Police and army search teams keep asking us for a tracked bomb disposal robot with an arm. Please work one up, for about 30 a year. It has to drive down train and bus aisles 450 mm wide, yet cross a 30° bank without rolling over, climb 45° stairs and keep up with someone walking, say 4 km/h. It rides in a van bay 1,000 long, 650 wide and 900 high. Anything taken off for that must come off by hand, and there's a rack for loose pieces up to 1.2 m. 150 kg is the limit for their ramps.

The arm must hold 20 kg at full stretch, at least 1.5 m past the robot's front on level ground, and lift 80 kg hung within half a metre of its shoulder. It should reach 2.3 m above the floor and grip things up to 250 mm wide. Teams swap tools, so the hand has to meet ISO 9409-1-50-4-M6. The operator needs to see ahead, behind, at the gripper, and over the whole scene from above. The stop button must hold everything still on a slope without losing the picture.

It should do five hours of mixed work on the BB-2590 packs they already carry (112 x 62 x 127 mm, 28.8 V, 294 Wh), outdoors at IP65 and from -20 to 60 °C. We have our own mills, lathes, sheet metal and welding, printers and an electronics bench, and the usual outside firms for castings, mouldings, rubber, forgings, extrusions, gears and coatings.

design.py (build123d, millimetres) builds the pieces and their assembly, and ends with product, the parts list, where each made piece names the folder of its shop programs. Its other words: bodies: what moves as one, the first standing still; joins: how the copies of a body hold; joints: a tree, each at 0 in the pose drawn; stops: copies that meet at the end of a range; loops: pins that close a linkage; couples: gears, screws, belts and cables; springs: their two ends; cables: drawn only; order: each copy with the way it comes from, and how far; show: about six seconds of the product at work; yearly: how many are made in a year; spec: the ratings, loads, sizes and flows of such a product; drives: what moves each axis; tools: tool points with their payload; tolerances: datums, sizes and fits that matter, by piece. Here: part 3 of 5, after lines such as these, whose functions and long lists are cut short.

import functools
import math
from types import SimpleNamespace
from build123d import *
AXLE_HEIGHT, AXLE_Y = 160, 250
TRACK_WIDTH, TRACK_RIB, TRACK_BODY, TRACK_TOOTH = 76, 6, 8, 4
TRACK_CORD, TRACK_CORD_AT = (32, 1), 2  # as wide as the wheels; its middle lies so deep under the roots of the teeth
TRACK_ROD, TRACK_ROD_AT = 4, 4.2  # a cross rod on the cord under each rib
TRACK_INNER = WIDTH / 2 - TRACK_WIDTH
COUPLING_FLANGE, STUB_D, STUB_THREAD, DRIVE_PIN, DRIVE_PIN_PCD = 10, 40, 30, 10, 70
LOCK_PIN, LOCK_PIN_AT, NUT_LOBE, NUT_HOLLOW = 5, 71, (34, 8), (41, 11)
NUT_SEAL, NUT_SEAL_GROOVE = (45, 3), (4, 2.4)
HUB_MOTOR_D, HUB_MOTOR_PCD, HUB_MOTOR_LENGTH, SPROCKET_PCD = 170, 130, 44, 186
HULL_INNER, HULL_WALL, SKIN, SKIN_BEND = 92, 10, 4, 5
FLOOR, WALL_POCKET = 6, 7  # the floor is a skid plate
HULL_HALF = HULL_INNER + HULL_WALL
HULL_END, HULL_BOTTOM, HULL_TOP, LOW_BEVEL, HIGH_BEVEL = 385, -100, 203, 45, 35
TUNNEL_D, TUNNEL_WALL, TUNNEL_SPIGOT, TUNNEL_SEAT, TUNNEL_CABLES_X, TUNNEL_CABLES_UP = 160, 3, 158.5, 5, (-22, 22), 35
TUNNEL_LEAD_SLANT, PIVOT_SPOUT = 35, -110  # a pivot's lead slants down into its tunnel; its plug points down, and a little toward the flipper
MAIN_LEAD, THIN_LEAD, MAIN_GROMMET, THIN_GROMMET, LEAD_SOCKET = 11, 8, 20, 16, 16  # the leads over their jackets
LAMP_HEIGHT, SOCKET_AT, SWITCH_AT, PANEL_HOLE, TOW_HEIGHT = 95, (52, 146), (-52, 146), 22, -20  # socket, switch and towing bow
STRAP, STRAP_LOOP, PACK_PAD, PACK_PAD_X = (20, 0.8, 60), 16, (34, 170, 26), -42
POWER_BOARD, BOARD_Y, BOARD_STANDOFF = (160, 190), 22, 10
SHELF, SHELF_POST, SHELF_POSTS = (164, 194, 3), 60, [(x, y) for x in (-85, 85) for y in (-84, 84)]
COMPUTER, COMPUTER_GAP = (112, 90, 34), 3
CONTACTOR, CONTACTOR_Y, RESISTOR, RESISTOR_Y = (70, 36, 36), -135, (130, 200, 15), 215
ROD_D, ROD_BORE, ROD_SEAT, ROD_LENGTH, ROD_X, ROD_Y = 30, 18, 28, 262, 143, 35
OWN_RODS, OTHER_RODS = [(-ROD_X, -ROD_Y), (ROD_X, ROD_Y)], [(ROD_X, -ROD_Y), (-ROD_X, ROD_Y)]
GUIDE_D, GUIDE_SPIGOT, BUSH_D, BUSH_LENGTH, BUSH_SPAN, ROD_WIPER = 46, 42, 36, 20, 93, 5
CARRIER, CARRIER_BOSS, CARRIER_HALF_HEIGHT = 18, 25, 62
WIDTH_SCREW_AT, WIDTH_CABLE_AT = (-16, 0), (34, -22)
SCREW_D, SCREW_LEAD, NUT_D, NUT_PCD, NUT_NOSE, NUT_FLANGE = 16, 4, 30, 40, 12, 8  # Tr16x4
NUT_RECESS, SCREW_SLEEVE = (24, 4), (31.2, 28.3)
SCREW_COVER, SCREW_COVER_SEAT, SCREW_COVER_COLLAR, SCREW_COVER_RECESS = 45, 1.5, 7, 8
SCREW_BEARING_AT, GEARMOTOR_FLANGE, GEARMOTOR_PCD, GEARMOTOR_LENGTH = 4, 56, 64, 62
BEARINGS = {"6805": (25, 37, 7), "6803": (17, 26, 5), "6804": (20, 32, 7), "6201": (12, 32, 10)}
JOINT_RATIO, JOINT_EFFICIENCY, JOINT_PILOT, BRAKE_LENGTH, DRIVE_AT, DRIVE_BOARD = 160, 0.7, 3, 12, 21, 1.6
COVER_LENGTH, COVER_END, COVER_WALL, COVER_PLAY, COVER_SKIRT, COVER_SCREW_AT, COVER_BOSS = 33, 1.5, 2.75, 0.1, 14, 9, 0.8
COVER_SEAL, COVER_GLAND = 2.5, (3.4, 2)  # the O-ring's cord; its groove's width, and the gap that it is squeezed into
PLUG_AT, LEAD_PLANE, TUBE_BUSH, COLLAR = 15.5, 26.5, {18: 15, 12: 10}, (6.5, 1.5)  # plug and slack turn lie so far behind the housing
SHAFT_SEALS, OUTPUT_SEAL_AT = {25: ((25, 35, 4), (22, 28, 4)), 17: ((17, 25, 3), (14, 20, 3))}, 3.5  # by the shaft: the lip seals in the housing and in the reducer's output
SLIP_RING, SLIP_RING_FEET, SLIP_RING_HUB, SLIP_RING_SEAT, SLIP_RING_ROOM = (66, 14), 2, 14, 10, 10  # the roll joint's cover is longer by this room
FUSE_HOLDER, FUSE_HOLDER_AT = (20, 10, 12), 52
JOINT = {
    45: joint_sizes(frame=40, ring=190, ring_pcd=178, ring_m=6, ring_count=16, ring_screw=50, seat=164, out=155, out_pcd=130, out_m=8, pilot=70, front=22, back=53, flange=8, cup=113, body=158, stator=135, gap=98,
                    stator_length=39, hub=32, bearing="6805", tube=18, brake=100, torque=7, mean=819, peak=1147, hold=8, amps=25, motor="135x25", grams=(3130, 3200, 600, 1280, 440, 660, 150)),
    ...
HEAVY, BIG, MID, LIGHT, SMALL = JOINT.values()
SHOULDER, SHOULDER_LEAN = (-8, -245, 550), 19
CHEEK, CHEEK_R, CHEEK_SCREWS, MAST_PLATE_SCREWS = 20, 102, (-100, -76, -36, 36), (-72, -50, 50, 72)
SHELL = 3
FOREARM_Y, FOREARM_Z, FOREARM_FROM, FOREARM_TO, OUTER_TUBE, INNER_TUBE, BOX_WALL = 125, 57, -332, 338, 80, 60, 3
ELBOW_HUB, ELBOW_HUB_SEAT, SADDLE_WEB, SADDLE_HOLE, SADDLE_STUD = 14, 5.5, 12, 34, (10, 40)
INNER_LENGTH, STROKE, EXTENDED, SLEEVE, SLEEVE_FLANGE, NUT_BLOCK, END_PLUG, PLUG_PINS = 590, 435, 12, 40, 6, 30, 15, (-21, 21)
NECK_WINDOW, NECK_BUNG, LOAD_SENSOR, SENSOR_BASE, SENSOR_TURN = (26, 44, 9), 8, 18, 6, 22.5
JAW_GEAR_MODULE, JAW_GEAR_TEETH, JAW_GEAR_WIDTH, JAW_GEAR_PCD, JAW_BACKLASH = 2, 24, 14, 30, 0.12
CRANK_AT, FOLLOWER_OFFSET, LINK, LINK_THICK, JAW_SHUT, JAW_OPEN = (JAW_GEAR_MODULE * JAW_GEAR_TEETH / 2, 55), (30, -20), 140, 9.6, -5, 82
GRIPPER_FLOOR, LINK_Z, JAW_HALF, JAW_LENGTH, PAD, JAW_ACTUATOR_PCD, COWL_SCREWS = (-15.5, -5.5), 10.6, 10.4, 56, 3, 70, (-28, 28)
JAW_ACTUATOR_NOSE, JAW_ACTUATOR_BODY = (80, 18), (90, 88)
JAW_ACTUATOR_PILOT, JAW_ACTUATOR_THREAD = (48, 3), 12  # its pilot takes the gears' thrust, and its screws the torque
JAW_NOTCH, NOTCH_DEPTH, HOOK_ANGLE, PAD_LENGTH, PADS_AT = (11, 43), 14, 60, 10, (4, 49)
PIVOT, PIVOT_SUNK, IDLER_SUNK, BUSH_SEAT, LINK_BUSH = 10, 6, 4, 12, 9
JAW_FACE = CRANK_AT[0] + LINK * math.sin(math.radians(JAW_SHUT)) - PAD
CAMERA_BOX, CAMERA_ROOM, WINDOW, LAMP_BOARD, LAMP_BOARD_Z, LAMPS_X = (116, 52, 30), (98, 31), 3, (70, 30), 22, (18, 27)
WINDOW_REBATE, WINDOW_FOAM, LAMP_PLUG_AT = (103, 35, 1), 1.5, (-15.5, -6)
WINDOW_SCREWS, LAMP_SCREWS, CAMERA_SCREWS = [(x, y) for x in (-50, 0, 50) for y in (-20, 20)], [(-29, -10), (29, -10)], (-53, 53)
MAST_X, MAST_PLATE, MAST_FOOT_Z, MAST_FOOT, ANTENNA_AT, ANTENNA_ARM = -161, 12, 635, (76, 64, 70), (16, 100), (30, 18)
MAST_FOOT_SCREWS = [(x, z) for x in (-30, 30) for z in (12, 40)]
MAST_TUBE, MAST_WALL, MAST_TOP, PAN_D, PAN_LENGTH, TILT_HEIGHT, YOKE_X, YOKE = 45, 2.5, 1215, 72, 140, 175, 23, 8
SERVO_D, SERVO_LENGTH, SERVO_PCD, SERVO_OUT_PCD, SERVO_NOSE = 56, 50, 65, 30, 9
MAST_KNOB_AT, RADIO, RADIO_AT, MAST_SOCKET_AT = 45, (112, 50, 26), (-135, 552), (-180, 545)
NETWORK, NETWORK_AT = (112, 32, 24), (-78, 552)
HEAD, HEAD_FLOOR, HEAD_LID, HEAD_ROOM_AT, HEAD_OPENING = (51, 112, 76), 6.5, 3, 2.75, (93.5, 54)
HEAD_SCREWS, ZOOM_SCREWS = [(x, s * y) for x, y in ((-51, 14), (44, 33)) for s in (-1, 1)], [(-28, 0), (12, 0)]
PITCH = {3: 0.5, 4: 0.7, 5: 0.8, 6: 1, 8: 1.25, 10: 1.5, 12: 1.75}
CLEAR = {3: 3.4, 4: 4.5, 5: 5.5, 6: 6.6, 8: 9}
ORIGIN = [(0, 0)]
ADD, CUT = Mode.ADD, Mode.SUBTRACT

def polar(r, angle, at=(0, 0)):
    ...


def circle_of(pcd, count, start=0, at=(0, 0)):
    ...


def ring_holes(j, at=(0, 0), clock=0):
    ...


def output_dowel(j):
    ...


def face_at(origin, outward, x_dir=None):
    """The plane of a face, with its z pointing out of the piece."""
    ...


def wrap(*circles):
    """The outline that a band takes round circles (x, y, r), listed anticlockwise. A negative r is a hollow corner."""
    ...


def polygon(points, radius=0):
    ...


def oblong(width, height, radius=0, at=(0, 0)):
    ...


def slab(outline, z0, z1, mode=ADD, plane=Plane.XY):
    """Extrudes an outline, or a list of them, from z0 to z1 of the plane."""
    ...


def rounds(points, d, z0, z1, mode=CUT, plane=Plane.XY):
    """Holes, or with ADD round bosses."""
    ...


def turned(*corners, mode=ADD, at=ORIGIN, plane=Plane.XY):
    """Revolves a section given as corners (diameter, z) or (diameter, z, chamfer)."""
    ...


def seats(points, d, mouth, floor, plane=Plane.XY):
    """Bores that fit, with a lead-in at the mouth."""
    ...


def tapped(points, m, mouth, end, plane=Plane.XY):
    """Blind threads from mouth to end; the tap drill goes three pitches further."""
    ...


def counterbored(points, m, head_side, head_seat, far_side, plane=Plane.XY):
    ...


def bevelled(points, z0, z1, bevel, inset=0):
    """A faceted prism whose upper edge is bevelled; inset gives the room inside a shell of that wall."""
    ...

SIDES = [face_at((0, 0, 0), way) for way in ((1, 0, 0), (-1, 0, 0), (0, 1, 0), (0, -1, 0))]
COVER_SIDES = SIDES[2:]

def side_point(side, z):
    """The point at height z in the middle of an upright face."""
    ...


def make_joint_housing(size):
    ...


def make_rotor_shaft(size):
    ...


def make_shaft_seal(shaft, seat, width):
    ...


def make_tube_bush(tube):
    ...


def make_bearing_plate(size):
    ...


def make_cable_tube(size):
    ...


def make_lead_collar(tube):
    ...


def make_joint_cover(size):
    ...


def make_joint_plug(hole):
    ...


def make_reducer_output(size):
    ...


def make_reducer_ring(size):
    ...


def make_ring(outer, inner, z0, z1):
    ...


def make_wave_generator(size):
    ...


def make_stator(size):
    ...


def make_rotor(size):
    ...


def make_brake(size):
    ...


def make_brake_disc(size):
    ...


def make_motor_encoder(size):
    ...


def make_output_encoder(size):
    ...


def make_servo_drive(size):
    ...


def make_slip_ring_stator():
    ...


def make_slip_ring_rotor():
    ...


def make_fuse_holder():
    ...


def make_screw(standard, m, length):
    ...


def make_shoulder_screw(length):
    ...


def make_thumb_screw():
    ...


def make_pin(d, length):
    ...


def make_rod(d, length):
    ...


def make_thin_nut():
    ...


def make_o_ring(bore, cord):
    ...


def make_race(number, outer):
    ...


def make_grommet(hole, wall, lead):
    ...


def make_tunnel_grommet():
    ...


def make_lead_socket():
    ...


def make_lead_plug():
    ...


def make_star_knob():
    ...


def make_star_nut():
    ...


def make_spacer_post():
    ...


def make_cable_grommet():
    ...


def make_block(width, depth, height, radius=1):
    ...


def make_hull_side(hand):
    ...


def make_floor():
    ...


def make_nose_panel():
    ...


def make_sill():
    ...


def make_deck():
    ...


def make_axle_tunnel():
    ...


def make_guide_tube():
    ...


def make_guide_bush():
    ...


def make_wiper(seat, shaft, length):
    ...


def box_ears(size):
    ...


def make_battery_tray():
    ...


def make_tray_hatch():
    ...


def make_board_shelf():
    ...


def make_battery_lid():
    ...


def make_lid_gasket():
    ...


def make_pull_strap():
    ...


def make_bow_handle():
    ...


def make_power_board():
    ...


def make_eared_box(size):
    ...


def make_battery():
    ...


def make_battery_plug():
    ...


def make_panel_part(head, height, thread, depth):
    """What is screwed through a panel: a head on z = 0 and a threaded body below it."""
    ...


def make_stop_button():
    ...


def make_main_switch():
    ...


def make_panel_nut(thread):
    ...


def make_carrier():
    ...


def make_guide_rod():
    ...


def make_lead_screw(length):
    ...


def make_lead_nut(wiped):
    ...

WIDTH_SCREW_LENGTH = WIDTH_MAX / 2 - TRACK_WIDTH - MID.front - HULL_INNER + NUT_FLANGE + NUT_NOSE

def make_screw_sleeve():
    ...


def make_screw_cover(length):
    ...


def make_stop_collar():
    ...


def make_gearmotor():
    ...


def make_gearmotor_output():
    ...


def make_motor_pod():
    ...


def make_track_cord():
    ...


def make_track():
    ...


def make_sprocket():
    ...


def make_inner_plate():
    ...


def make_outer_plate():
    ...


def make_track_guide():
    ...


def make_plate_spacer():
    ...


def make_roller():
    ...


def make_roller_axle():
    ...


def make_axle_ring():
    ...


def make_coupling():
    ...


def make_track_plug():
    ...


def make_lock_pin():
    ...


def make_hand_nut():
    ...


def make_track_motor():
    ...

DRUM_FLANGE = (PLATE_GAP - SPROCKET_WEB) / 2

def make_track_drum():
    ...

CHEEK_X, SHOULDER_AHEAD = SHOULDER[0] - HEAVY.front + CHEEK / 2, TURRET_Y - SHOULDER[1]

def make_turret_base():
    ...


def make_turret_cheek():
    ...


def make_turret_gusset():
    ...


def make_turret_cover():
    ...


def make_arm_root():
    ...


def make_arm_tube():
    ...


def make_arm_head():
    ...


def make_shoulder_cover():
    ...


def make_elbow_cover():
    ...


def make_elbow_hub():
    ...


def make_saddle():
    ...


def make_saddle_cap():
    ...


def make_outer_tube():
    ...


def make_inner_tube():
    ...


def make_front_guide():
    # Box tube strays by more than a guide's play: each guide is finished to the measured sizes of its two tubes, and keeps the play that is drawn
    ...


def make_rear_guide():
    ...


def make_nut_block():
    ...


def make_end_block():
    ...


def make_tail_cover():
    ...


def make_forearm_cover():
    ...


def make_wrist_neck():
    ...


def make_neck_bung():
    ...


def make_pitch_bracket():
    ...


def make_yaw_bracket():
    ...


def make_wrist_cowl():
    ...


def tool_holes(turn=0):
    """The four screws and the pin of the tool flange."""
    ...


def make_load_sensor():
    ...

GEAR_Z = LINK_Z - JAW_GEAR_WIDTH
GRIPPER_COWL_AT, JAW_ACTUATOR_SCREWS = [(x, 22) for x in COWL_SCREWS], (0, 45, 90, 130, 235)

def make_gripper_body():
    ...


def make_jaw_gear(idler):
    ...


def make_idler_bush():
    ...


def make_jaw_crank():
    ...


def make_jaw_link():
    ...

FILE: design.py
def make_jaw():
    root = Vector(NOTCH_DEPTH - JAW_FACE, JAW_NOTCH[1] - NOTCH_DEPTH / math.tan(math.radians(HOOK_ANGLE)))
    with BuildPart() as part:  # the crank's pin is the origin; it grips toward -x
        slab(wrap((*FOLLOWER_OFFSET, 10), (14, 36, 4), (-1, JAW_LENGTH - 3, 3), (2 - JAW_FACE, JAW_LENGTH - 2, 2), (4 - JAW_FACE, -12, 4)), -JAW_HALF, JAW_HALF)
        # A notch centres round loads, and its steep front flank hooks under a handle, so that the greatest lift hangs on it and not on friction
        slab(polygon([root] + [root + (Vector(-JAW_FACE, y) - root) * 2 for y in JAW_NOTCH[::-1]], 3.2), -JAW_HALF, JAW_HALF, CUT)
        rounds([(0, 0), FOLLOWER_OFFSET], 8, -JAW_HALF, JAW_HALF)
        for s in (-1, 1):  # on both faces: turned over, it is the other jaw
            seats([(0, 0), FOLLOWER_OFFSET], PIVOT, s * JAW_HALF, s * (JAW_HALF - PIVOT_SUNK))
    return part.part


def make_jaw_pad():
    return make_block(2 * JAW_HALF, PAD_LENGTH, PAD, 2)


def make_jaw_actuator():
    (nose, step), (d, length), (pilot, height) = JAW_ACTUATOR_NOSE, JAW_ACTUATOR_BODY, JAW_ACTUATOR_PILOT
    with BuildPart() as part:  # its face is z = 0
        turned((0, -length), (d, -length, 4), (d, -step, 2), (nose, -step), (nose, 0), (pilot - 0.04, 0), (pilot - 0.04, height, 0.5), (40.2, height), (40.2, -4), (44.2, -4), (44.2, -8.1), (0, -8.1))
        rounds([polar(JAW_ACTUATOR_PCD / 2, a) for a in JAW_ACTUATOR_SCREWS], 5, 0, -JAW_ACTUATOR_THREAD)
    return part.part


def make_jaw_actuator_output():
    top = GEAR_Z - GRIPPER_FLOOR[0]
    with BuildPart() as part:
        turned((0, -8), (44, -8), (44, -4.1), (40, -4.1), (40, top), (11.96, top), (11.96, top + 4, 0.5), (0, top + 4))
        rounds(circle_of(JAW_GEAR_PCD, 6, 30), 5, top, top - 13)
    return part.part


def make_gripper_cowl():
    outline, low, top = [(-42, 15), (42, 15), (66, 26), (66, 52), (40, 88), (-40, 88), (-66, 52), (-66, 26)], LINK_Z + LINK_THICK + 1, 37
    with BuildPart() as part:
        add(bevelled(outline, low, top, 4))
        add(bevelled(outline, low, top, 4, SHELL), mode=CUT)
        slab(oblong(180, 70, at=(0, 76)), low, low + 7.5, CUT)
        rounds(GRIPPER_COWL_AT, 12, GRIPPER_FLOOR[1], top - 1, ADD)
        counterbored(GRIPPER_COWL_AT, 4, top, GRIPPER_FLOOR[1] + 8, GRIPPER_FLOOR[1])
    return part.part


# ---------------------------------------------------------------- camera module: it looks along z

def make_camera_housing():
    with BuildPart() as part:
        slab(oblong(*CAMERA_BOX[:2], 6), 0, CAMERA_BOX[2])
        slab(oblong(*CAMERA_ROOM, 4.5), LAMP_BOARD_Z, CAMERA_BOX[2], CUT)
        slab(oblong(*WINDOW_REBATE[:2], 7), CAMERA_BOX[2] - WINDOW_REBATE[2], CAMERA_BOX[2], CUT)
        slab(oblong(44, CAMERA_ROOM[1], 4.5), 3, LAMP_BOARD_Z, CUT)
        slab([oblong(12, 24, 4.5, (s * 43, 0)) for s in (-1, 1)], LAMP_BOARD_Z - 4, LAMP_BOARD_Z, CUT)
        slab(oblong(86, 8), LAMP_BOARD_Z - 4, LAMP_BOARD_Z, CUT)  # leads of the distance sensors
        rounds(ORIGIN, 12, 0, 3)
        tapped(WINDOW_SCREWS, 3, CAMERA_BOX[2], CAMERA_BOX[2] - 7)
        tapped(LAMP_SCREWS, 3, LAMP_BOARD_Z, LAMP_BOARD_Z - 7)
        tapped([(x, 0) for x in CAMERA_SCREWS], 4, 0, 10)
        tapped([(x, CAMERA_BOX[2] / 2 - 5) for x in CAMERA_SCREWS], 4, 0, -10, face_at((0, -CAMERA_BOX[1] / 2, 0), (0, -1, 0)))
    return part.part


def make_camera_window():
    with BuildPart() as part:
        slab(oblong(*CAMERA_BOX[:2], 6), 0, WINDOW)
        rounds(WINDOW_SCREWS, 3.6, 0, WINDOW)
    return part.part


def make_window_gasket():
    with BuildPart() as part:
        slab(oblong(*WINDOW_REBATE[:2], 7), 0, WINDOW_FOAM)
        slab(oblong(*CAMERA_ROOM, 4.5), 0, WINDOW_FOAM, CUT)
    return part.part


def make_lamp_board():
    with BuildPart() as part:
        slab(oblong(*LAMP_BOARD, 2), 0, 1.6)
        rounds(ORIGIN, 15, 0, 1.6)
        rounds(LAMP_SCREWS, 3.5, 0, 1.6)
    return part.part


def make_camera():
    with BuildPart() as part:
        slab(oblong(26, 26, 3), 0, 9)
        turned((0, 9), (14, 9), (14, 26, 1), (0, 26))
    return part.part


# ---------------------------------------------------------------- mast

def make_mast_plate():
    left, top = MAST_X - MAST_FOOT[0] / 2, MAST_FOOT_Z + MAST_FOOT[2] - ANTENNA_ARM[1] - 0.5
    with BuildPart() as part:  # x and y are the robot's x and z; like the foot, it stays inside the narrowed tracks
        slab(polygon([(CHEEK_X + 10, 466), (CHEEK_X + 10, 636), (left + MAST_FOOT[0], top), (left, top), (left, 466)], 6), 0, MAST_PLATE)
        slab(polygon([(-44, 496), (-44, 608), (-163, 608), (-163, 496)], 14), 0, MAST_PLATE, CUT)
        rounds([(at[0] + y, at[1] + x) for size, at in ((RADIO, RADIO_AT), (NETWORK, NETWORK_AT)) for x, y in box_ears(size)], 3, 0, MAST_PLATE)
        rounds([MAST_SOCKET_AT], LEAD_SOCKET, 0, MAST_PLATE)
        rounds([(CHEEK_X, SHOULDER[2] + y) for y in MAST_PLATE_SCREWS] + [(MAST_X + x, MAST_FOOT_Z + z) for x, z in MAST_FOOT_SCREWS], CLEAR[6], 0, MAST_PLATE)
    return part.part


def make_mast_foot():
    (width, depth, height), (arm, thick) = MAST_FOOT, ANTENNA_ARM
    with BuildPart() as part:  # an arm reaches back over the plate, and carries the antenna
        slab(oblong(width, depth, 3), 0, height)
        slab(wrap((width / 2 - arm / 2, 0, arm / 2), (width / 2 - arm / 2, depth / 2, arm / 2), (*ANTENNA_AT, arm / 2), (-10, depth / 2 + 11, -11), (-18, depth / 2 - 3, 3)), height - thick, height)
        seats(ORIGIN, MAST_TUBE + 0.2, height, 15)
        rounds(ORIGIN, 24, 0, 15)
        rounds(side_point(SIDES[3], MAST_KNOB_AT), 8, 0, depth / 2, plane=SIDES[3])
        rounds([ANTENNA_AT], 12, height - thick, height)
        tapped([(x, -z) for x, z in MAST_FOOT_SCREWS], 6, 0, -12, face_at((0, depth / 2, 0), (0, 1, 0)))
    return part.part


MAST_LENGTH = MAST_TOP - MAST_FOOT_Z - 15


def make_mast_tube():
    with BuildPart() as part:  # it only stands in the foot: the knob presses on it, and the knob's point enters a hole
        rounds(ORIGIN, MAST_TUBE, 0, MAST_LENGTH, ADD)
        rounds(ORIGIN, MAST_TUBE - 2 * MAST_WALL, 0, MAST_LENGTH)
        rounds(side_point(SIDES[3], MAST_KNOB_AT - 15), 5.8, 0, MAST_TUBE, plane=SIDES[3])
    return part.part


def make_pan_housing():
    top = PAN_LENGTH - 35
    with BuildPart() as part:  # z = 0 is the tube's end
        turned((MAST_TUBE + 0.2, -35, 0.5), (58, -35, 2), (58, -26), (PAN_D, -19), (PAN_D, top, 0.5), (SERVO_D + 1, top, 0.5), (SERVO_D + 1, 6), (MAST_TUBE - 8, 6), (MAST_TUBE - 8, 0), (MAST_TUBE + 0.2, 0))
        tapped(circle_of(SERVO_PCD, 4, 45), 3, top, top - 8)
    return part.part


def make_mast_servo():
    with BuildPart() as part:  # its flange lies between z = -4 and 0
        turned((12, -SERVO_LENGTH), (SERVO_D, -SERVO_LENGTH, 2), (SERVO_D, -4), (PAN_D, -4), (PAN_D, 0), (40.2, 0), (40.2, -4), (44.2, -4), (44.2, -8.1), (12, -8.1))
        rounds(circle_of(SERVO_PCD, 4, 45), CLEAR[3], 0, -4)
    return part.part


def make_mast_servo_output():
    with BuildPart() as part:
        turned((12, -8), (44, -8), (44, -4.1), (40, -4.1), (40, SERVO_NOSE), (12, SERVO_NOSE))
        rounds(circle_of(SERVO_OUT_PCD, 4, 45), 4, SERVO_NOSE, SERVO_NOSE - 10)
    return part.part


YOKE_PLANE, YOKE_COVER_SCREWS = Plane((YOKE_X, 0, 0), x_dir=(0, 1, 0), z_dir=(1, 0, 0)), [(y, z) for y in (-24, 24) for z in (30, 115)]

def make_mast_yoke():
    half = PAN_D / 2 + 2
    with BuildPart() as part:
        slab(polygon([(-half, -half), (YOKE_X + YOKE, -half), (YOKE_X + YOKE, half), (-half, half)]), 0, YOKE)
        slab(wrap((0, TILT_HEIGHT, half), (-half + 3, 3, 3), (half - 3, 3, 3)), 0, YOKE, ADD, YOKE_PLANE)
        rounds(ORIGIN, 12, 0, YOKE)
        rounds(circle_of(SERVO_OUT_PCD, 4, 45), CLEAR[4], 0, YOKE)
        rounds([(0, TILT_HEIGHT)], 42, 0, YOKE, plane=YOKE_PLANE)
        rounds(circle_of(SERVO_PCD, 4, 45, (0, TILT_HEIGHT)), 3, 0, YOKE, plane=YOKE_PLANE)
        rounds(YOKE_COVER_SCREWS, 4, 0, YOKE, plane=YOKE_PLANE)
    return part.part


def make_yoke_cover():
    half, depth = PAN_D / 2 + 5, SERVO_LENGTH + 8
    def outline(less):
        return wrap((0, TILT_HEIGHT, half - less), (5 - half, YOKE + 5.5, 5 - less), (half - 5, YOKE + 5.5, 5 - less))
    with BuildPart() as part:
        slab(outline(0), -depth, 0, ADD, YOKE_PLANE)
        chamfer(part.edges().group_by(Axis.X)[0], 2)
        slab(outline(SHELL), SHELL - depth, 0, CUT, YOKE_PLANE)
        rounds(YOKE_COVER_SCREWS, 13, 1 - depth, 0, ADD, YOKE_PLANE)
        counterbored(YOKE_COVER_SCREWS, 4, -depth, -8, 0, YOKE_PLANE)
        slab(oblong(2 * YOKE_X + 2, 36), 0, YOKE + 6, CUT)
    return part.part


def camera_head_outline():
    _, length, height = HEAD
    return polygon([(-length / 2, 8 - height / 2), (length / 2, -height / 2), (length / 2, height / 2), (-length / 2, height / 2 - 8)], 8)


def head_opening(more=0):
    return oblong(HEAD_OPENING[0] + 2 * more, HEAD_OPENING[1] + 2 * more, 2 + more, (HEAD_ROOM_AT, 0))


def make_camera_head():
    width, length, _ = HEAD
    with BuildPart() as part:  # z = 0 lies on the tilt output; it looks along x, and a lid shuts its far side
        slab(camera_head_outline(), 0, width)
        slab(head_opening(), HEAD_FLOOR, width, CUT)
        slab(head_opening(2.5), width - WINDOW_REBATE[2], width, CUT)
        slab(oblong(30, HEAD_OPENING[1], at=(length / 2, 0)), HEAD_FLOOR, width - 4, CUT)
        slab(oblong(6, 59, at=(length / 2, 0)), HEAD_FLOOR - 2, width - 2, CUT)
        rounds(ORIGIN, SMALL.tube - 2, 0, HEAD_FLOOR)
        counterbored(circle_of(SERVO_OUT_PCD, 4, 45), 4, HEAD_FLOOR, 4, 0)
        rounds(HEAD_SCREWS, 4, width, width - 7)  # brass inserts
    return part.part


def make_head_gasket():
    with BuildPart() as part:
        slab(head_opening(2.5), 0, WINDOW_FOAM)
        slab(head_opening(), 0, WINDOW_FOAM, CUT)
    return part.part


def make_head_lid():
    with BuildPart() as part:  # the camera hangs on it, and comes out with it
        slab(camera_head_outline(), 0, HEAD_LID)
        rounds(HEAD_SCREWS + ZOOM_SCREWS, 3.6, 0, HEAD_LID)
    return part.part


def make_zoom_camera():
    with BuildPart() as part:  # z = 0 lies on the lid; it looks along x
        slab(oblong(52.8, 43.8, 2, (0, -21.9)), -43, 27, ADD, Plane.YZ)
        turned((0, 27), (38, 27), (38, 49, 1), (0, 49), at=[(-6, -21.9)], plane=Plane.YZ)
        rounds([(20, -31.9), (20, -11.9)], 11, 27, 47, ADD, Plane.YZ)
        rounds(ZOOM_SCREWS, 3, 0, -7)
    return part.part


def make_head_window():
    return make_block(58.6, HEAD[0] - HEAD_FLOOR - 0.4, WINDOW, 1)


def make_antenna():
    with BuildPart() as part:
        turned((0, -16), (12, -16, 0.8), (12, 0), (26, 0), (26, 22), (18, 28), (18, 70), (22, 76), (22, 400, 4), (0, 400))
    return part.part


# ---------------------------------------------------------------- the pieces

PIECES, SHAPES = {}, {}
AL, AL_HARD, AL_SHEET, AL_TUBE = "aluminium 6061-T6", "aluminium 7075-T6", "aluminium 5052-H32", "aluminium 6063-T6"
STEEL, STAINLESS, ACETAL, NYLON = "alloy steel 42CrMo4", "stainless steel 303", "acetal (POM)", "PA12"
BLACK, GREY, BLUE, PLASTIC = "#1c1d20 paint", "#33363b paint", "#1f7fc4 paint", "#202124 plastic"
ANODISED = "black anodised"


def made(name, material, finish, make, *sizes):
    PIECES[name], SHAPES[name] = {"folder": name.lower().replace(" ", "_"), "material": material, "finish": finish}, functools.partial(make, *sizes)


def bought(name, what, make, *sizes, **more):
    PIECES[name], SHAPES[name] = {"bought": what, **more}, functools.partial(make, *sizes)
    return name


def threads(points, m, z0, z1, male=False, pitch=None):
    return [{"male": male, "d": m, "pitch": pitch or PITCH[m], "from": [*p, z0], "to": [*p, z1]} for p in points]


def cap(m, length):
    return bought(f"Cap screw M{m}x{length}, thread lock", f"ISO4762 M{m}x{length}", make_screw, "ISO4762", m, length, finish="zinc steel")


def button(m, length, lock="thread lock"):
    return bought(f"Button screw M{m}x{length}" + f", {lock}" * bool(lock), f"ISO7380 M{m}x{length}", make_screw, "ISO7380", m, length, finish="stainless steel")


def pin(d, length):
    return bought(f"Dowel pin {d}x{length}", f"ISO2338 {d}x{length}", make_pin, d, length)


for number in BEARINGS:
    bought(f"Bearing {number} inner ring", f"BEARING {number}", make_race, number, False)
    bought(f"Bearing {number} outer ring", f"BEARING {number}", make_race, number, True)

for size, j in JOINT.items():
    made(f"Joint housing {size}", AL, BLACK, make_joint_housing, size)
    reducer = f"strain wave reducer SHG-{size}-{JOINT_RATIO} with sealed crossed-roller bearing and input shaft seal"
    motor, brake = f"frameless brushless motor {j.motor}, {j.torque} N m, 28 V", f"spring-applied brake {j.hold} N m, 24 V"
    bought(f"Circular spline {size}", reducer, make_reducer_output, size, material="steel", finish="blackened steel", grams=j.grams[0], threads=threads(circle_of(j.out_pcd, 8), j.out_m, 0, -2 * j.out_m - 4))
    bought(f"Flexspline {size}", reducer, make_reducer_ring, size, material="steel", finish="blackened steel", grams=j.grams[1])
    bought(f"Wave generator {size}", reducer, make_wave_generator, size, material="steel", grams=j.grams[2])
    bought(f"Output seal {size}", reducer, make_shaft_seal, *j.output_seal, material="rubber NBR", finish="black rubber", grams=2)
    bought(f"Stator {size}", motor, make_stator, size, material="steel", finish="copper", grams=j.grams[3])
    bought(f"Rotor {size}", motor, make_rotor, size, material="steel", grams=j.grams[4])
    bought(f"Brake {size}", brake, make_brake, size, material="steel", grams=j.grams[5])
    bought(f"Brake disc {size}", brake, make_brake_disc, size, material="steel", grams=j.grams[6])
    made(f"Bearing plate {size}", AL, BLACK, make_bearing_plate, size)
    made(f"Joint cover {size}", AL, ANODISED, make_joint_cover, size)
    bought(f"Cover seal {size}", f"ORING {j.body - 10}x{COVER_SEAL}", make_o_ring, j.body - 10, COVER_SEAL)
    bought(f"Servo drive {size}", f"ring servo drive {j.room - 1.5:g} mm, 24-48 V, {j.amps} A, {2 * j.amps} A peak, with two encoder heads, brake output, safe torque off and CAN", make_servo_drive, size,
           material="FR4", finish="green plastic", grams=j.body - 20)
    if size != j.frame:
        continue
    made(f"Rotor shaft {size}", STAINLESS, "stainless steel", make_rotor_shaft, size)
    made(f"Cable tube {size}", AL_TUBE, ANODISED, make_cable_tube, size)
    bought(f"Motor encoder ring {size}", f"magnetic encoder ring, bore {j.shaft - 1}", make_motor_encoder, size, material="steel", grams=10)
    bought(f"Output encoder ring {size}", f"absolute magnetic encoder ring, bore {j.tube}", make_output_encoder, size, material="steel", grams=6)
for j, contacts, grams in ((BIG, "2 x 45 A and 10 signals", 26), (SMALL, "2 x 15 A and 8 signals", 9)):
    bought(f"Joint plug {j.plug}", f"keyed right-angle push-pull plug, {contacts}, latching, with crimp contacts and a sealing gland, fitted after threading, IP67", make_joint_plug, j.plug,
           material="rubber", finish="black rubber", grams=grams)
    bought(f"Shaft seal {j.shaft}", "rotary shaft lip seal {}x{}x{}, NBR".format(*j.seal), make_shaft_seal, *j.seal, material="rubber NBR", finish="black rubber", grams=3)
    bought(f"Lead collar {j.tube}", f"sealing collar for a bore of {j.tube - 2}, rubber moulded on its lead", make_lead_collar, j.tube, material="rubber", finish="black rubber", grams=2)
    bought(f"Tube bush {j.tube}", f"dry plastic plain bearing {j.tube}x{j.tube + 1}x{TUBE_BUSH[j.tube]}", make_tube_bush, j.tube, material="PA6-GF30", finish="grey plastic", grams=1)
bought("Lead socket", "keyed hybrid panel socket M16, 2 x 15 A and 8 signals, IP67", make_lead_socket, material="brass", finish="nickel", grams=14,
       threads=threads(ORIGIN, LEAD_SOCKET, 0, -10, True, 1.5) + threads(ORIGIN, 14, 4, 12, True, 1))
bought("Lead plug", "keyed hybrid plug with coupling nut, 2 x 15 A and 8 signals, IP67", make_lead_plug, finish="black plastic", grams=16, threads=threads(ORIGIN, 14, 4, 12, False, 1))
bought("Panel nut 16", "panel nut M16x1.5", make_panel_nut, LEAD_SOCKET, material="brass", threads=threads(ORIGIN, LEAD_SOCKET, 0, 4, False, 1.5))
PANCAKE = "pancake slip ring {} x {}, 6 ways: 2 x 15 A and 4 signals".format(*SLIP_RING)
bought("Slip ring stator", PANCAKE, make_slip_ring_stator, finish="black plastic", grams=60)
bought("Slip ring rotor", PANCAKE, make_slip_ring_rotor, finish="black plastic", grams=20)
bought("Branch fuse", "mini blade fuse 10 A 58 V in a holder with leads", make_fuse_holder, finish="#c0281e plastic", grams=6)

made("Left hull side", AL, BLACK, make_hull_side, 1)
made("Right hull side", AL, BLACK, make_hull_side, -1)
made("Floor", AL_HARD, BLACK, make_floor)
made("Nose panel", AL_SHEET, BLACK, make_nose_panel)
made("Sill", AL_TUBE, "aluminium", make_sill)
made("Deck", AL_HARD, BLACK, make_deck)
made("Axle tunnel", AL_TUBE, BLACK, make_axle_tunnel)
made("Guide tube", AL, BLACK, make_guide_tube)
bought("Guide bush", f"PTFE-lined filament-wound plain bearing {ROD_D}x{BUSH_D}x{BUSH_LENGTH}", make_guide_bush, finish="black plastic", grams=12)
bought("Rod wiper", f"rod wiper {ROD_D}x{BUSH_D}x{ROD_WIPER}", make_wiper, BUSH_D, ROD_D, ROD_WIPER, material="rubber", finish="black rubber", grams=2)
made("Battery tray", AL, "aluminium", make_battery_tray)
made("Tray hatch", AL, "aluminium", make_tray_hatch)
made("Board shelf", AL_SHEET, "aluminium", make_board_shelf)
bought("Shelf post, thread lock", f"hexagon spacer post M4x{SHELF_POST}, male and female, stainless", make_spacer_post, material="stainless steel 303",
       threads=threads(ORIGIN, 4, 0, 8, True) + threads(ORIGIN, 4, -SHELF_POST, 10 - SHELF_POST))
made("Battery lid", NYLON, PLASTIC, make_battery_lid)
made("Lid gasket", "foam", "black rubber", make_lid_gasket)
made("Bow handle", "stainless steel 304", BLACK, make_bow_handle)
made("Power board", "FR4", "green plastic", make_power_board)
bought("Standoff", f"STANDOFF M3x{BOARD_STANDOFF}", make_ring, 4.2, 3, 0, BOARD_STANDOFF)
bought("Battery", "BB-2590 lithium-ion pack 28.8 V 10.2 Ah 294 Wh with protection and thermistor", make_battery, finish="#4b4a3a plastic", grams=1400)
bought("Battery plug", "BB-2590 keyed plug, 6 pins, with an ideal diode of 15 A", make_battery_plug, finish="black plastic", grams=15)
bought("Battery pad", "self-adhesive EPDM foam block", make_block, *PACK_PAD, 5, material="foam", finish="black rubber", grams=12)
bought("Pull strap", "self-adhesive battery pull strap, polyester webbing 20 wide", make_pull_strap, material="fabric", finish="black rubber", grams=3)
bought("Thumb screw", "tall knurled thumb screw M5x12, head 20 x 30, stainless", make_thumb_screw, material="stainless steel 304", threads=threads(ORIGIN, 5, 0, -12, True))
bought("Computer", "embedded computer 28 V 25 W with Ethernet switch, CAN and inertial sensor", make_eared_box, COMPUTER, finish="aluminium", grams=420)
bought("Gap pad", f"self-adhesive soft thermal gap pad {COMPUTER_GAP + 0.5} thick, 3 W/mK", make_block, COMPUTER[0] - 10, COMPUTER[1] - 10, COMPUTER_GAP + 0.5, 3, material="silicone", finish="grey plastic", grams=70)
bought("Spacer", f"spacer 7x3.2x{COMPUTER_GAP}", make_ring, 7, 3.2, 0, COMPUTER_GAP, material="aluminium")
bought("Network switch", "Ethernet switch with 5 ports, 9-36 V 3 W, sealed, IP67", make_eared_box, NETWORK, finish=BLACK, grams=150)
bought("Radio", "mesh radio 28 V 8 W with Ethernet and antenna sockets, sealed, IP67", make_eared_box, RADIO, finish=BLACK, grams=220)
bought("Contactor", "sealed contactor 100 A, coil 9-36 V with economiser, with auxiliary contact", make_eared_box, CONTACTOR, finish="black plastic", grams=190)
bought("Brake resistor", "flat aluminium-housed brake resistor 0.9 ohm, 600 W on a heat sink, 1.8 kW for 30 s, with thermostat", make_eared_box, RESISTOR, finish="aluminium", grams=780)
bought("Stop button", "emergency stop button 22 mm, two contacts, IP67", make_stop_button, finish="#c0281e plastic", grams=60, threads=threads(ORIGIN, PANEL_HOLE - 0.2, 0, -14, True, 1))
bought("Tether socket", "fibre and Ethernet panel socket 22 mm with cap, IP67", make_panel_part, 30, 14, PANEL_HOLE - 0.2, 24, finish="black plastic", grams=40, threads=threads(ORIGIN, PANEL_HOLE - 0.2, 0, -14, True, 1))
bought("Main switch", "rotary switch 22 mm, 6 A at 48 V, IP67", make_main_switch, finish="black plastic", grams=45, threads=threads(ORIGIN, PANEL_HOLE - 0.2, 0, -14, True, 1))
bought("Intercom", "panel speaker and microphone 22 mm, 2 W, IP67", make_panel_part, 30, 8, PANEL_HOLE - 0.2, 24, finish="black plastic", grams=30, threads=threads(ORIGIN, PANEL_HOLE - 0.2, 0, -14, True, 1))
for name, sizes in (("Wall grommet", (THIN_GROMMET, HULL_WALL, THIN_LEAD)), ("Lead grommet", (MAIN_GROMMET, SHELL, MAIN_LEAD))):
    bought(name, "split sealing rubber grommet for a hole of {} in a wall of {} and a lead of {}".format(*sizes), make_grommet, *sizes, material="rubber", finish="black rubber", grams=3)
bought("Tunnel grommet", f"split sealing rubber grommet for a hole of {MAIN_GROMMET} in a wall of {TUNNEL_WALL} and a lead of {MAIN_LEAD}, angled {TUNNEL_LEAD_SLANT} degrees", make_tunnel_grommet,
       material="rubber", finish="black rubber", grams=3)
bought("Panel nut 22", "panel nut 22x1", make_panel_nut, PANEL_HOLE - 0.2, material="brass", threads=threads(ORIGIN, PANEL_HOLE - 0.2, 0, 4, False, 1))
bought("Satellite antenna", "GNSS antenna dome 84 mm with M12 stud", make_panel_part, 84, 48, 12, 10, finish="chrome", grams=170, threads=threads(ORIGIN, 12, 0, -10, True, 1.5))
bought("Vent", "membrane vent plug M12, IP67", make_panel_part, 18, 6, 12, 10, finish="black plastic", grams=4, threads=threads(ORIGIN, 12, 0, -10, True, 1.5))
bought("Panel nut 12", "panel nut M12x1.5", make_panel_nut, 12, material="brass", threads=threads(ORIGIN, 12, 0, 4, False, 1.5))

INNER_AT = FOREARM_TO + SLEEVE_FLANGE + EXTENDED - INNER_LENGTH
FOREARM_SCREW_LENGTH = INNER_AT + NUT_NOSE + STROKE - EXTENDED - FOREARM_FROM - END_PLUG
made("Carrier", AL_HARD, BLACK, make_carrier)
made("Guide rod", "hardened shaft steel", "chrome", make_guide_rod)
made("Stop collar", STAINLESS, "stainless steel", make_stop_collar)
made("Motor pod", NYLON, "#2c3c50 paint", make_motor_pod)
for use, length in (("Width", WIDTH_SCREW_LENGTH), ("Forearm", FOREARM_SCREW_LENGTH)):
    what = f"lead screw Tr{SCREW_D}x{SCREW_LEAD} x {length:g} with bronze flange nut, ends machined"
    bought(f"{use} screw", what, make_lead_screw, length, material="stainless steel 304", threads=threads(ORIGIN, 6, -length, 14 - length) + threads(ORIGIN, 12, 22, 14, True))
    bought(f"{use} nut", what, make_lead_nut, use == "Width", material="phosphor bronze", finish="bronze")
made("Screw sleeve", NYLON, PLASTIC, make_screw_sleeve)
bought("Screw wiper", f"thread wiper for Tr{SCREW_D}x{SCREW_LEAD}", make_wiper, NUT_RECESS[0], SCREW_D, NUT_RECESS[1], material="rubber", finish="black rubber", grams=1)
SCREW_COVER_LENGTH = INNER_AT - NUT_FLANGE - NUT_NOSE + SCREW_COVER_RECESS - FOREARM_FROM - END_PLUG
# Between its seats the cover is 60.5 to 495.5 long, so that it presses into both over the whole stroke.
bought("Screw cover", f"telescopic spiral spring cover 20/{SCREW_COVER}, 50 to 550 long", make_screw_cover, SCREW_COVER_LENGTH, material="spring steel", finish="blackened steel", grams=190)
bought("Bearing nut, thread lock", "ISO4035 M12", make_thin_nut)
GEARMOTOR = "sealed brushless geared servo motor 28 V 150 W, 8:1, 3 N m, with brake, encoder and safe torque off, IP65"
bought("Gearmotor", GEARMOTOR, make_gearmotor, material="aluminium", finish=GREY, grams=620)
bought("Gearmotor output", GEARMOTOR, make_gearmotor_output, material="steel", grams=40)

made("Track", "rubber CR", "black rubber", make_track)
bought("Track cord", "endless woven aramid band {} x {} with glass-fibre cross rods of {}, dipped for rubber".format(*TRACK_CORD, TRACK_ROD), make_track_cord, material="fabric", finish="black rubber", grams=145)
made("Sprocket", AL, ANODISED, make_sprocket)
made("Inner plate", AL_HARD, BLACK, make_inner_plate)
made("Outer plate", AL_HARD, BLACK, make_outer_plate)
made("Track guide", "HDPE", "black plastic", make_track_guide)
made("Plate spacer", AL, BLACK, make_plate_spacer)
made("Roller", AL, ANODISED, make_roller)
made("Roller axle", STAINLESS, "stainless steel", make_roller_axle)
made("Axle ring", STAINLESS, "stainless steel", make_axle_ring)
made("Coupling", STEEL, "zinc steel", make_coupling)
made("Hand nut", AL_HARD, ANODISED, make_hand_nut)
bought("Nut seal", "ORING {}x{}".format(*NUT_SEAL), make_o_ring, *NUT_SEAL)
PIECES["Coupling"]["threads"] = threads(ORIGIN, STUB_THREAD, TRACK_WIDTH, TRACK_WIDTH - 13, True, 1.5)
PIECES["Hand nut"]["threads"] = threads(ORIGIN, STUB_THREAD, 0, 12, False, 1.5)
HUB_MOTOR = "sealed geared hub servo motor 28 V 500 W, 45 N m at the drum, with 36:1 gear, brake, encoder, safe torque off and a socket in its mounting face"
bought("Track motor", HUB_MOTOR, make_track_motor, material="steel", finish=GREY, grams=2900, threads=threads(circle_of(HUB_MOTOR_PCD, 6), 6, 0, 14))
bought("Track drum", HUB_MOTOR, make_track_drum, material="aluminium", finish=BLACK, grams=900, threads=threads(circle_of(SPROCKET_PCD, 6), 6, DRUM_FLANGE, DRUM_FLANGE - 9))
bought("Track plug", "keyed blind-mate plug, 2 x 45 A and 4 signals, IP67", make_track_plug, finish="black plastic", grams=12)
bought("Lock pin", f"ball lock pin {LOCK_PIN} mm, stainless", make_lock_pin, material="stainless steel 304")

made("Turret base", AL_HARD, BLACK, make_turret_base)
made("Turret cheek", AL_HARD, BLACK, make_turret_cheek)
made("Turret gusset", AL_HARD, BLACK, make_turret_gusset)
made("Turret cover", NYLON, PLASTIC, make_turret_cover)
made("Arm root", AL_HARD, BLACK, make_arm_root)
made("Arm tube", AL, ANODISED, make_arm_tube)
made("Arm head", AL, BLACK, make_arm_head)
made("Shoulder cover", NYLON, BLUE, make_shoulder_cover)
made("Elbow cover", NYLON, BLUE, make_elbow_cover)
made("Elbow hub", AL_HARD, ANODISED, make_elbow_hub)
bought("Hub stud, thread lock", "ROD M{}x{}".format(*SADDLE_STUD), make_rod, *SADDLE_STUD, finish="stainless steel")
bought("Star nut", "star knob 50 with a self-locking stainless bush M10", make_star_nut, material="stainless steel 304", finish="black plastic", grams=55, threads=threads(ORIGIN, SADDLE_STUD[0], 0, 22))
made("Saddle", AL, BLACK, make_saddle)
made("Saddle cap", AL, BLACK, make_saddle_cap)
made("Outer tube", AL, BLACK, make_outer_tube)
made("Inner tube", AL, ANODISED, make_inner_tube)
made("Front guide", ACETAL, "black plastic", make_front_guide)
bought("Guide insert", "INSERT M5x6", make_ring, 6, 5, -6, 0)
made("Rear guide", ACETAL, "black plastic", make_rear_guide)
made("Nut block", AL, "aluminium", make_nut_block)
made("End block", AL, BLACK, make_end_block)
made("Tail cover", NYLON, PLASTIC, make_tail_cover)
made("Forearm cover", NYLON, BLUE, make_forearm_cover)
bought("Cable grommet", f"split push-in rubber grommet for a hole of {BIG.tube + 2}", make_cable_grommet, material="rubber", finish="black rubber", grams=3)
made("Wrist neck", AL_HARD, BLACK, make_wrist_neck)
made("Neck bung", "rubber CR", "black rubber", make_neck_bung)
made("Pitch bracket", AL_HARD, BLACK, make_pitch_bracket)
made("Yaw bracket", AL_HARD, BLACK, make_yaw_bracket)
made("Wrist cowl", NYLON, PLASTIC, make_wrist_cowl)
bought("Load sensor", "six-axis load sensor 70 mm, 2 kN, with tool flange ISO 9409-1-50-4-M6 and CAN, IP65", make_load_sensor, material="aluminium", finish=GREY, grams=190,
       threads=threads(tool_holes(SENSOR_TURN)[0], 6, LOAD_SENSOR, SENSOR_BASE + 1.5))

made("Gripper body", AL_HARD, BLACK, make_gripper_body)
made("Drive gear", "case-hardening steel 16MnCr5", "blackened steel", make_jaw_gear, False)
made("Idler gear", "case-hardening steel 16MnCr5", "blackened steel", make_jaw_gear, True)
made("Gripper crank", AL_HARD, ANODISED, make_jaw_crank)
made("Gripper link", AL_HARD, ANODISED, make_jaw_link)
made("Jaw", AL_HARD, ANODISED, make_jaw)
made("Jaw pad", "rubber CR", "black rubber", make_jaw_pad)
made("Gripper cowl", NYLON, PLASTIC, make_gripper_cowl)
bought("Idler bush", "flanged plain bearing 10x12x15.5", make_idler_bush, material="phosphor bronze")
bought("Link bush", f"plain bearing {PIVOT}x{BUSH_SEAT}x{LINK_BUSH}", make_ring, BUSH_SEAT + 0.04, PIVOT + 0.02, 0, LINK_BUSH, material="phosphor bronze")
for length in (16, 20):
    bought(f"Shoulder screw 10x{length}, thread lock", f"ISO 7379 shoulder screw 10x{length}, M8", make_shoulder_screw, length, material="steel", finish="zinc steel", threads=threads(ORIGIN, 8, 0, -9, True))
JAW_ACTUATOR = "sealed strain wave servo actuator size 20, 160:1, 28 V, 52 N m, with brake 1 N m, encoders and CAN drive with safe torque off"
bought("Gripper actuator", JAW_ACTUATOR, make_jaw_actuator, material="aluminium", finish=BLACK, grams=1500, threads=threads([polar(JAW_ACTUATOR_PCD / 2, a) for a in JAW_ACTUATOR_SCREWS], 5, 0, -JAW_ACTUATOR_THREAD))
bought("Gripper actuator output", JAW_ACTUATOR, make_jaw_actuator_output, material="steel", grams=150, threads=threads(circle_of(JAW_GEAR_PCD, 6, 30), 5, GEAR_Z - GRIPPER_FLOOR[0], GEAR_Z - GRIPPER_FLOOR[0] - 13))

made("Camera housing", AL, BLACK, make_camera_housing)
made("Camera window", "acrylic", "clear", make_camera_window)
made("Window gasket", "foam", "black rubber", make_window_gasket)
made("Lamp board", "FR4", "white plastic", make_lamp_board)
bought("Camera", "day and infrared board camera 12 V 2 W with M12 lens", make_camera, finish="black plastic", grams=18)
bought("Distance sensor", "time-of-flight distance sensor module", make_block, 11.6, 23.6, 11, 4.5, finish="black plastic", grams=4)
made("Mast plate", AL_HARD, BLACK, make_mast_plate)
made("Mast foot", AL, BLACK, make_mast_foot)
made("Mast tube", AL_TUBE, BLACK, make_mast_tube)
made("Pan housing", AL, BLACK, make_pan_housing)
made("Mast yoke", AL, BLACK, make_mast_yoke)
made("Yoke cover", NYLON, PLASTIC, make_yoke_cover)
made("Camera head", NYLON, PLASTIC, make_camera_head)
made("Head lid", AL_SHEET, BLACK, make_head_lid)
made("Head gasket", "foam", "black rubber", make_head_gasket)
bought("Head insert", "INSERT M3x6", make_ring, 4, 3, -6, 0)
made("Head window", "acrylic", "clear", make_head_window)
MAST_SERVO = "sealed hollow-shaft strain wave servo actuator size 11, 100:1, 28 V, 4 N m, with encoder and CAN drive"
bought("Mast servo", MAST_SERVO, make_mast_servo, material="aluminium", finish=BLACK, grams=300)
bought("Mast servo output", MAST_SERVO, make_mast_servo_output, material="aluminium", finish=GREY, grams=50, threads=threads(circle_of(SERVO_OUT_PCD, 4, 45), 4, SERVO_NOSE, SERVO_NOSE - 10))
bought("Zoom camera", "30x zoom block camera 12 V 6 W with infrared lamps and picture flip", make_zoom_camera, finish="black plastic", grams=280, threads=threads(ZOOM_SCREWS, 3, 0, -7))
bought("Star knob", "star knob 40 with stainless stud M8x30 and dog point", make_star_knob, finish="black plastic", grams=30, threads=threads(ORIGIN, 8, 0, 30, True))
bought("Antenna", "radio antenna 400 mm on a spring base, M12 stud", make_antenna, finish="black plastic", grams=160, threads=threads(ORIGIN, 12, 0, -16, True))


# ---------------------------------------------------------------- putting it together

COPIES, BODIES = {}, {"hull": []}
JOINS, JOINTS, COUPLES, DRIVES, STOPS, LOOPS, CAMERAS, BUILT = [], [], [], [], [], [], [], {}
UP, DOWN, FLIP = (0, 0, 1), (0, 0, -1), Rot(180, 0, 0)


def spot(place, *at):
    return [round(v, 3) for v in (place * Pos(*at or (0, 0, 0))).position]


def way(place, direction=UP):
    return [round(v, 6) for v in (place * Pos(*direction)).position - place.position]


def copy_of(piece, body, place):
    COPIES.setdefault(piece, []).append(place)
    BODIES.setdefault(body, []).append(f"{piece}-{len(COPIES[piece])}")
    return BODIES[body][-1]


class Bench:
    """The steps that build one group. A piece comes along a direction of its own place, UP if none is given."""

    def __init__(self, name):
        self.name, self.steps, self.groups = name, [], []

    def step(self, names, coming, travel):
        self.steps.append({"put": names, "from": coming, "travel": travel} if self.steps else {"put": names})
        return names

    def put(self, piece, body, place, coming=UP, travel=100, **joins):
        name, = self.step([copy_of(piece, body, place)], way(place, coming), travel)
        JOINS.extend([name, other, how] for how, other in joins.items())
        return name

    def each(self, piece, body, places, coming=UP, travel=100, **joins):
        names = self.step([copy_of(piece, body, place) for place in places], way(places[0], coming), travel)
        JOINS.extend([name, other, how] for how, other in joins.items() for name in names)
        return names

    def unit(self, parts, place, coming=UP, travel=100):
        return self.step([copy_of(piece, body, place) for piece, body in parts], way(place, coming), travel)

    def bearing(self, number, inner_body, outer_body, place, coming, seat):
        _, outer = self.unit([(f"Bearing {number} inner ring", inner_body), (f"Bearing {number} outer ring", outer_body)], place, coming)
        JOINS.append([outer, seat, "press"])

    def screws(self, piece, body, place, points, z, heads=1):
        """Screws whose heads bear at z of the place, on its upper (1) or lower (-1) side."""
        return self.each(piece, body, [place * Pos(*p, z) * (Rot() if heads > 0 else FLIP) for p in points], travel=60)

    def take(self, other, place=Pos(), coming=UP, travel=200):
        self.groups += other.groups + [{"group": other.name, "steps": other.steps}]
        self.step(["@" + other.name], way(place, coming), travel)


def hinge(name, on, moves, place, span=None, axis=UP):
    JOINTS.append({"name": name, "type": "hinge", "on": on, "moves": moves, "at": spot(place), "axis": way(place, axis), **({"range": list(span)} if span else {})})


def plug_in(bench, name):
    """A joint's plug goes on its lead, and into the joint, when the lead has been threaded that far."""
    built = BUILT[name]
    bench.put(f"Joint plug {built.j.plug}", built.fixed, built.plug, travel=20, press=built.cover)


def lead_socket(bench, body, place, way_out):
    """A socket through a wall of 3, whose nut comes from an open end."""
    bench.put("Lead socket", body, place, travel=30)
    nut = copy_of("Panel nut 16", body, place * Pos(0, 0, -SHELL) * FLIP)
    bench.steps.append({"put": [nut], "path": [way(place, (0, 0, -9)), way(place, way_out)]})

def rotary_joint(bench, size, name, fixed, moving, place, link, span, speed, spout, axis=UP, fuses=()):
    """Builds a joint and screws it to its seat. link is the place of what its output carries; spout turns the plug's lead, from 0 for away from the output; fuses are angles under its cover."""
    j, rotor = JOINT[size], f"{name} rotor"
    joint, shaft_group, reducer = Bench(f"{name} joint"), Bench(f"{name} shaft"), Bench(f"{name} reducer")
    housing = joint.put(f"Joint housing {size}", fixed, place)
    stator = joint.put(f"Stator {size}", fixed, place, DOWN, glue=housing)
    shaft = shaft_group.put(f"Rotor shaft {j.frame}", rotor, place)
    magnets = shaft_group.put(f"Rotor {size}", rotor, place, DOWN, glue=shaft)
    shaft_group.put(f"Tube bush {j.tube}", rotor, place * Pos(0, 0, -j.end - 18), DOWN, press=shaft)  # it carries the far end of the cable tube, with the output's encoder ring
    # Both bearings are pressed on the loose shaft, by their inner rings. The front one is then bonded in the housing with retaining compound, and the rear one floats in its plate.
    races = [(f"Bearing {j.bearing} inner ring", rotor), (f"Bearing {j.bearing} outer ring", fixed)]
    front, rear = (shaft_group.unit(races, place * Pos(0, 0, z), coming) for z, coming in ((1 - j.stator_at, UP), (4 - j.end - j.race_width, DOWN)))
    JOINS.extend([[front[0], shaft, "press"], [rear[0], shaft, "press"], [front[1], housing, "glue"]])
    joint.take(shaft_group, place, DOWN)
    joint.put(f"Shaft seal {j.shaft}", fixed, place * Pos(0, 0, JOINT_PILOT - j.back), press=housing)  # with the reducer's own, it keeps the grease from motor, brake and encoders
    joint.put(f"Cover seal {size}", fixed, place * Pos(0, 0, COVER_GLAND[0] / 2 - j.end), DOWN)
    plate = joint.put(f"Bearing plate {size}", fixed, place, DOWN)
    JOINS.append([joint.unit([(f"Brake {size}", fixed), (f"Brake disc {size}", rotor)], place, DOWN)[1], shaft, "glue"])
    joint.put(f"Motor encoder ring {j.frame}", rotor, place, DOWN, glue=shaft)
    spline, wave = copy_of(f"Circular spline {size}", moving, link), copy_of(f"Wave generator {size}", rotor, place)
    seal = copy_of(f"Output seal {size}", moving, link * Pos(0, 0, -OUTPUT_SEAL_AT) * FLIP)
    ring = reducer.step([copy_of(f"Flexspline {size}", fixed, place), spline, wave, seal], None, 0)[0]
    dowel = pin(j.dowel, 2 * j.dowel + 2)  # the ring's is pressed in on the bench, over an anvil
    reducer.put(dowel, fixed, place * Pos(j.ring_pcd / 2, 0, -j.front - j.dowel - 2), press=ring)
    reducer.put(dowel, moving, link * Pos(*output_dowel(j)[0], -j.dowel_depth), glue=spline)  # the output's slides in with retaining compound, which spares the crossed rollers
    joint.take(reducer, place, UP, 100)
    JOINS.append([wave, shaft, "press"])
    tube = joint.put(f"Cable tube {j.frame}", moving, link, UP, 200, glue=spline)
    joint.put(f"Output encoder ring {j.frame}", moving, link, DOWN, glue=tube)
    joint.put(f"Lead collar {j.tube}", moving, link * Pos(0, 0, JOINT_PILOT), press=tube)
    for angle in fuses:
        joint.put("Branch fuse", fixed, place * Rot(0, 0, angle + 90) * Pos(0, -FUSE_HOLDER_AT, -j.end - 4) * FLIP, glue=plate)
    joint.put(f"Servo drive {size}", fixed, place, DOWN)
    seat = 0 if span else SLIP_RING_SEAT
    if not span:
        JOINS.append([joint.unit([("Slip ring stator", fixed), ("Slip ring rotor", moving)], place, DOWN)[1], tube, "glue"])
    joint.screws(cap(3, 30 + seat), fixed, place, circle_of(j.rear_pcd, 4, 45), -j.end - DRIVE_AT - DRIVE_BOARD - seat, -1)
    plug = place * Pos(j.body / 2 + COVER_BOSS, 0, -j.end - PLUG_AT) * Rot(0, 90, 0) * Rot(0, 0, spout)
    BUILT[name] = SimpleNamespace(j=j, fixed=fixed, moving=moving, place=place, link=link, endless=not span, plug=plug, cover=joint.put(f"Joint cover {size}", fixed, place, DOWN))
    for side in COVER_SIDES:
        joint.screws(button(3, 8), fixed, place * side.location, side_point(side, COVER_SCREW_AT - j.end), j.body / 2 + COVER_BOSS)
    bench.take(joint, place, DOWN)
    bench.screws(cap(j.ring_m, j.ring_screw), fixed, place, ring_holes(j), -j.back - j.flange, -1)
    hinge(name, fixed, moving, place, span, axis)
    hinge(rotor, fixed, rotor, place, None, axis)
    COUPLES.append({"follows": rotor, "drive": name, "ratio": JOINT_RATIO + 1, "between": [wave, spline], "unit": True})
    DRIVES.append({"joint": name, "by": [stator, magnets], "rated": j.rated, "peak": j.peak, "speed": speed, "brake": True})


def output_screws(bench, size, body, link, seat, length):
    bench.screws(cap(JOINT[size].out_m, length), body, link, circle_of(JOINT[size].out_pcd, 8), seat)


def lead_screw(use, name, nut_body, nut_place, seat_place, length):
    """A screw with its nut and its stop collar, as a group."""
    group, body = Bench(f"{name} screw and nut"), f"{name} screw"
    screw, nut = group.step([copy_of(f"{use} screw", body, seat_place), copy_of(f"{use} nut", nut_body, nut_place)], None, 0)
    collar = group.put("Stop collar", body, seat_place * Pos(0, 0, -length - 5), DOWN)
    group.screws(cap(6, 16), body, seat_place, ORIGIN, -length - 5, -1)
    return group, screw, nut, collar


def screw_drive(bench, name, body, place, screw, nut, speed):
    """The nut behind a lead screw's bearing, and its gearmotor."""
    turning = f"{name} screw"
    bench.put("Bearing nut, thread lock", turning, place * Pos(0, 0, SCREW_BEARING_AT + BEARINGS["6201"][2]))
    parts = bench.unit([("Gearmotor", body), ("Gearmotor output", turning)], place)
    bench.screws(cap(4, 14), body, place, circle_of(GEARMOTOR_PCD, 4, 45), CARRIER_BOSS + 6)
    hinge(turning, body, turning, place)
    COUPLES.append({"follows": turning, "drive": name, "ratio": 360 / SCREW_LEAD, "between": [screw, nut], "unit": True})
    DRIVES.append({"joint": name, "by": parts, "rated": 1500, "peak": 2500, "speed": speed, "brake": True})


def camera_module(name, body, place):
    module = Bench(name)
    housing = module.put("Camera housing", body, place)
    module.put("Camera", body, place * Pos(0, 0, 3), glue=housing)  # camera and sensors are bedded in epoxy, which has cured before the module is shut
    module.each("Distance sensor", body, [place * Pos(s * 43, 0, LAMP_BOARD_Z - 4) for s in (-1, 1)], glue=housing)
    module.put("Lamp board", body, place * Pos(0, 0, LAMP_BOARD_Z))
    module.screws(button(3, 8, "nylon patch"), body, place, LAMP_SCREWS, LAMP_BOARD_Z + 1.6)
    module.put("Window gasket", body, place * Pos(0, 0, CAMERA_BOX[2] - WINDOW_REBATE[2]))
    module.put("Camera window", body, place * Pos(0, 0, CAMERA_BOX[2]))
    module.screws(button(3, 8, "nylon patch"), body, place, WINDOW_SCREWS, CAMERA_BOX[2] + WINDOW)  # they go in dry, for the sake of the acrylic
    CAMERAS.append((body, place))
    return module


def eared_box(bench, piece, size, place, length, body="hull"):
    bench.put(piece, body, place)
    bench.screws(button(3, length), body, place, box_ears(size), 3)


# ---- Hull. Its lands, the turret's ring and the camera housings seat metal on metal with a non-setting flange sealant, which is not drawn
robot = Bench("robot")
SIDE = {hand: Rot(0, 0, turn) * Plane((0, 0, AXLE_HEIGHT), x_dir=(0, 1, 0), z_dir=(1, 0, 0)).location for hand, turn in (("left", 0), ("right", 180))}
WALL = {hand: side * Pos(0, 0, HULL_INNER) for hand, side in SIDE.items()}
CARRIER_AT = {hand: side * Pos(0, 0, TRACK_INNER - MID.front) for hand, side in SIDE.items()}
walls, wall_names, width_parts = {}, {}, {}
for hand, wall in WALL.items():
    walls[hand] = Bench(f"{hand} wall")
    wall_names[hand] = walls[hand].put(f"{hand.title()} hull side", "hull", wall)
    walls[hand].put("Wall grommet", "hull", wall * Pos(*WIDTH_CABLE_AT, HULL_WALL), snap=wall_names[hand])
    place = wall * Pos(*WIDTH_SCREW_AT)
    group, *width_parts[hand] = lead_screw("Width", f"{hand} width", "hull", place, CARRIER_AT[hand] * Pos(*WIDTH_SCREW_AT), WIDTH_SCREW_LENGTH)
    group.put("Screw wiper", "hull", place * Pos(0, 0, NUT_NOSE - NUT_RECESS[1]), travel=200, press=width_parts[hand][1])
    walls[hand].take(group, wall, DOWN, 250)
    walls[hand].screws(cap(5, 16), "hull", wall, circle_of(NUT_PCD, 4, 45, WIDTH_SCREW_AT), -NUT_FLANGE, -1)
    walls[hand].put("Screw sleeve", "hull", place, DOWN, 200, glue=width_parts[hand][1])
robot.take(walls["right"])
for hand, side in SIDE.items():
    for k, at in enumerate(OWN_RODS):
        guide, place = Bench(f"{hand} guide {k + 1}"), side * Pos(*at)
        tube = guide.put("Guide tube", "hull", place)
        guide.put("Rod wiper", "hull", place * Pos(0, 0, HULL_HALF - BUSH_SPAN + ROD_WIPER) * FLIP, DOWN, 120, press=tube)
        for z in (HULL_HALF - BUSH_SPAN + ROD_WIPER, HULL_HALF - ROD_WIPER - BUSH_LENGTH):
            guide.put("Guide bush", "hull", place * Pos(0, 0, z), press=tube)
        guide.put("Rod wiper", "hull", place * Pos(0, 0, HULL_HALF - ROD_WIPER), press=tube)
        JOINS.extend([tube, wall, "glue"] for wall in wall_names.values())
        robot.take(guide, SIDE["left"])
for y, turn in ((-AXLE_Y, TUNNEL_CABLES_UP), (AXLE_Y, 180 - TUNNEL_CABLES_UP)):
    group, place = Bench(f"axle tunnel at {y}"), SIDE["left"] * Pos(y, 0) * Rot(0, 0, turn)
    tunnel = group.put("Axle tunnel", "hull", place)
    group.each("Tunnel grommet", "hull", [place * SIDES[0].location * Pos(0, x, TUNNEL_D / 2) * Rot(0, 0, 180 * (y > 0)) for x in TUNNEL_CABLES_X], snap=tunnel)
    robot.take(group, place)
    JOINS.extend([tunnel, wall, "glue"] for wall in wall_names.values())
robot.take(walls["left"], SIDE["left"])

FLOOR_AT = Pos(0, 0, AXLE_HEIGHT + HULL_BOTTOM - FLOOR)
COMPUTER_AT = FLOOR_AT * Pos(0, 0, FLOOR + COMPUTER_GAP)
floor = Bench("floor")
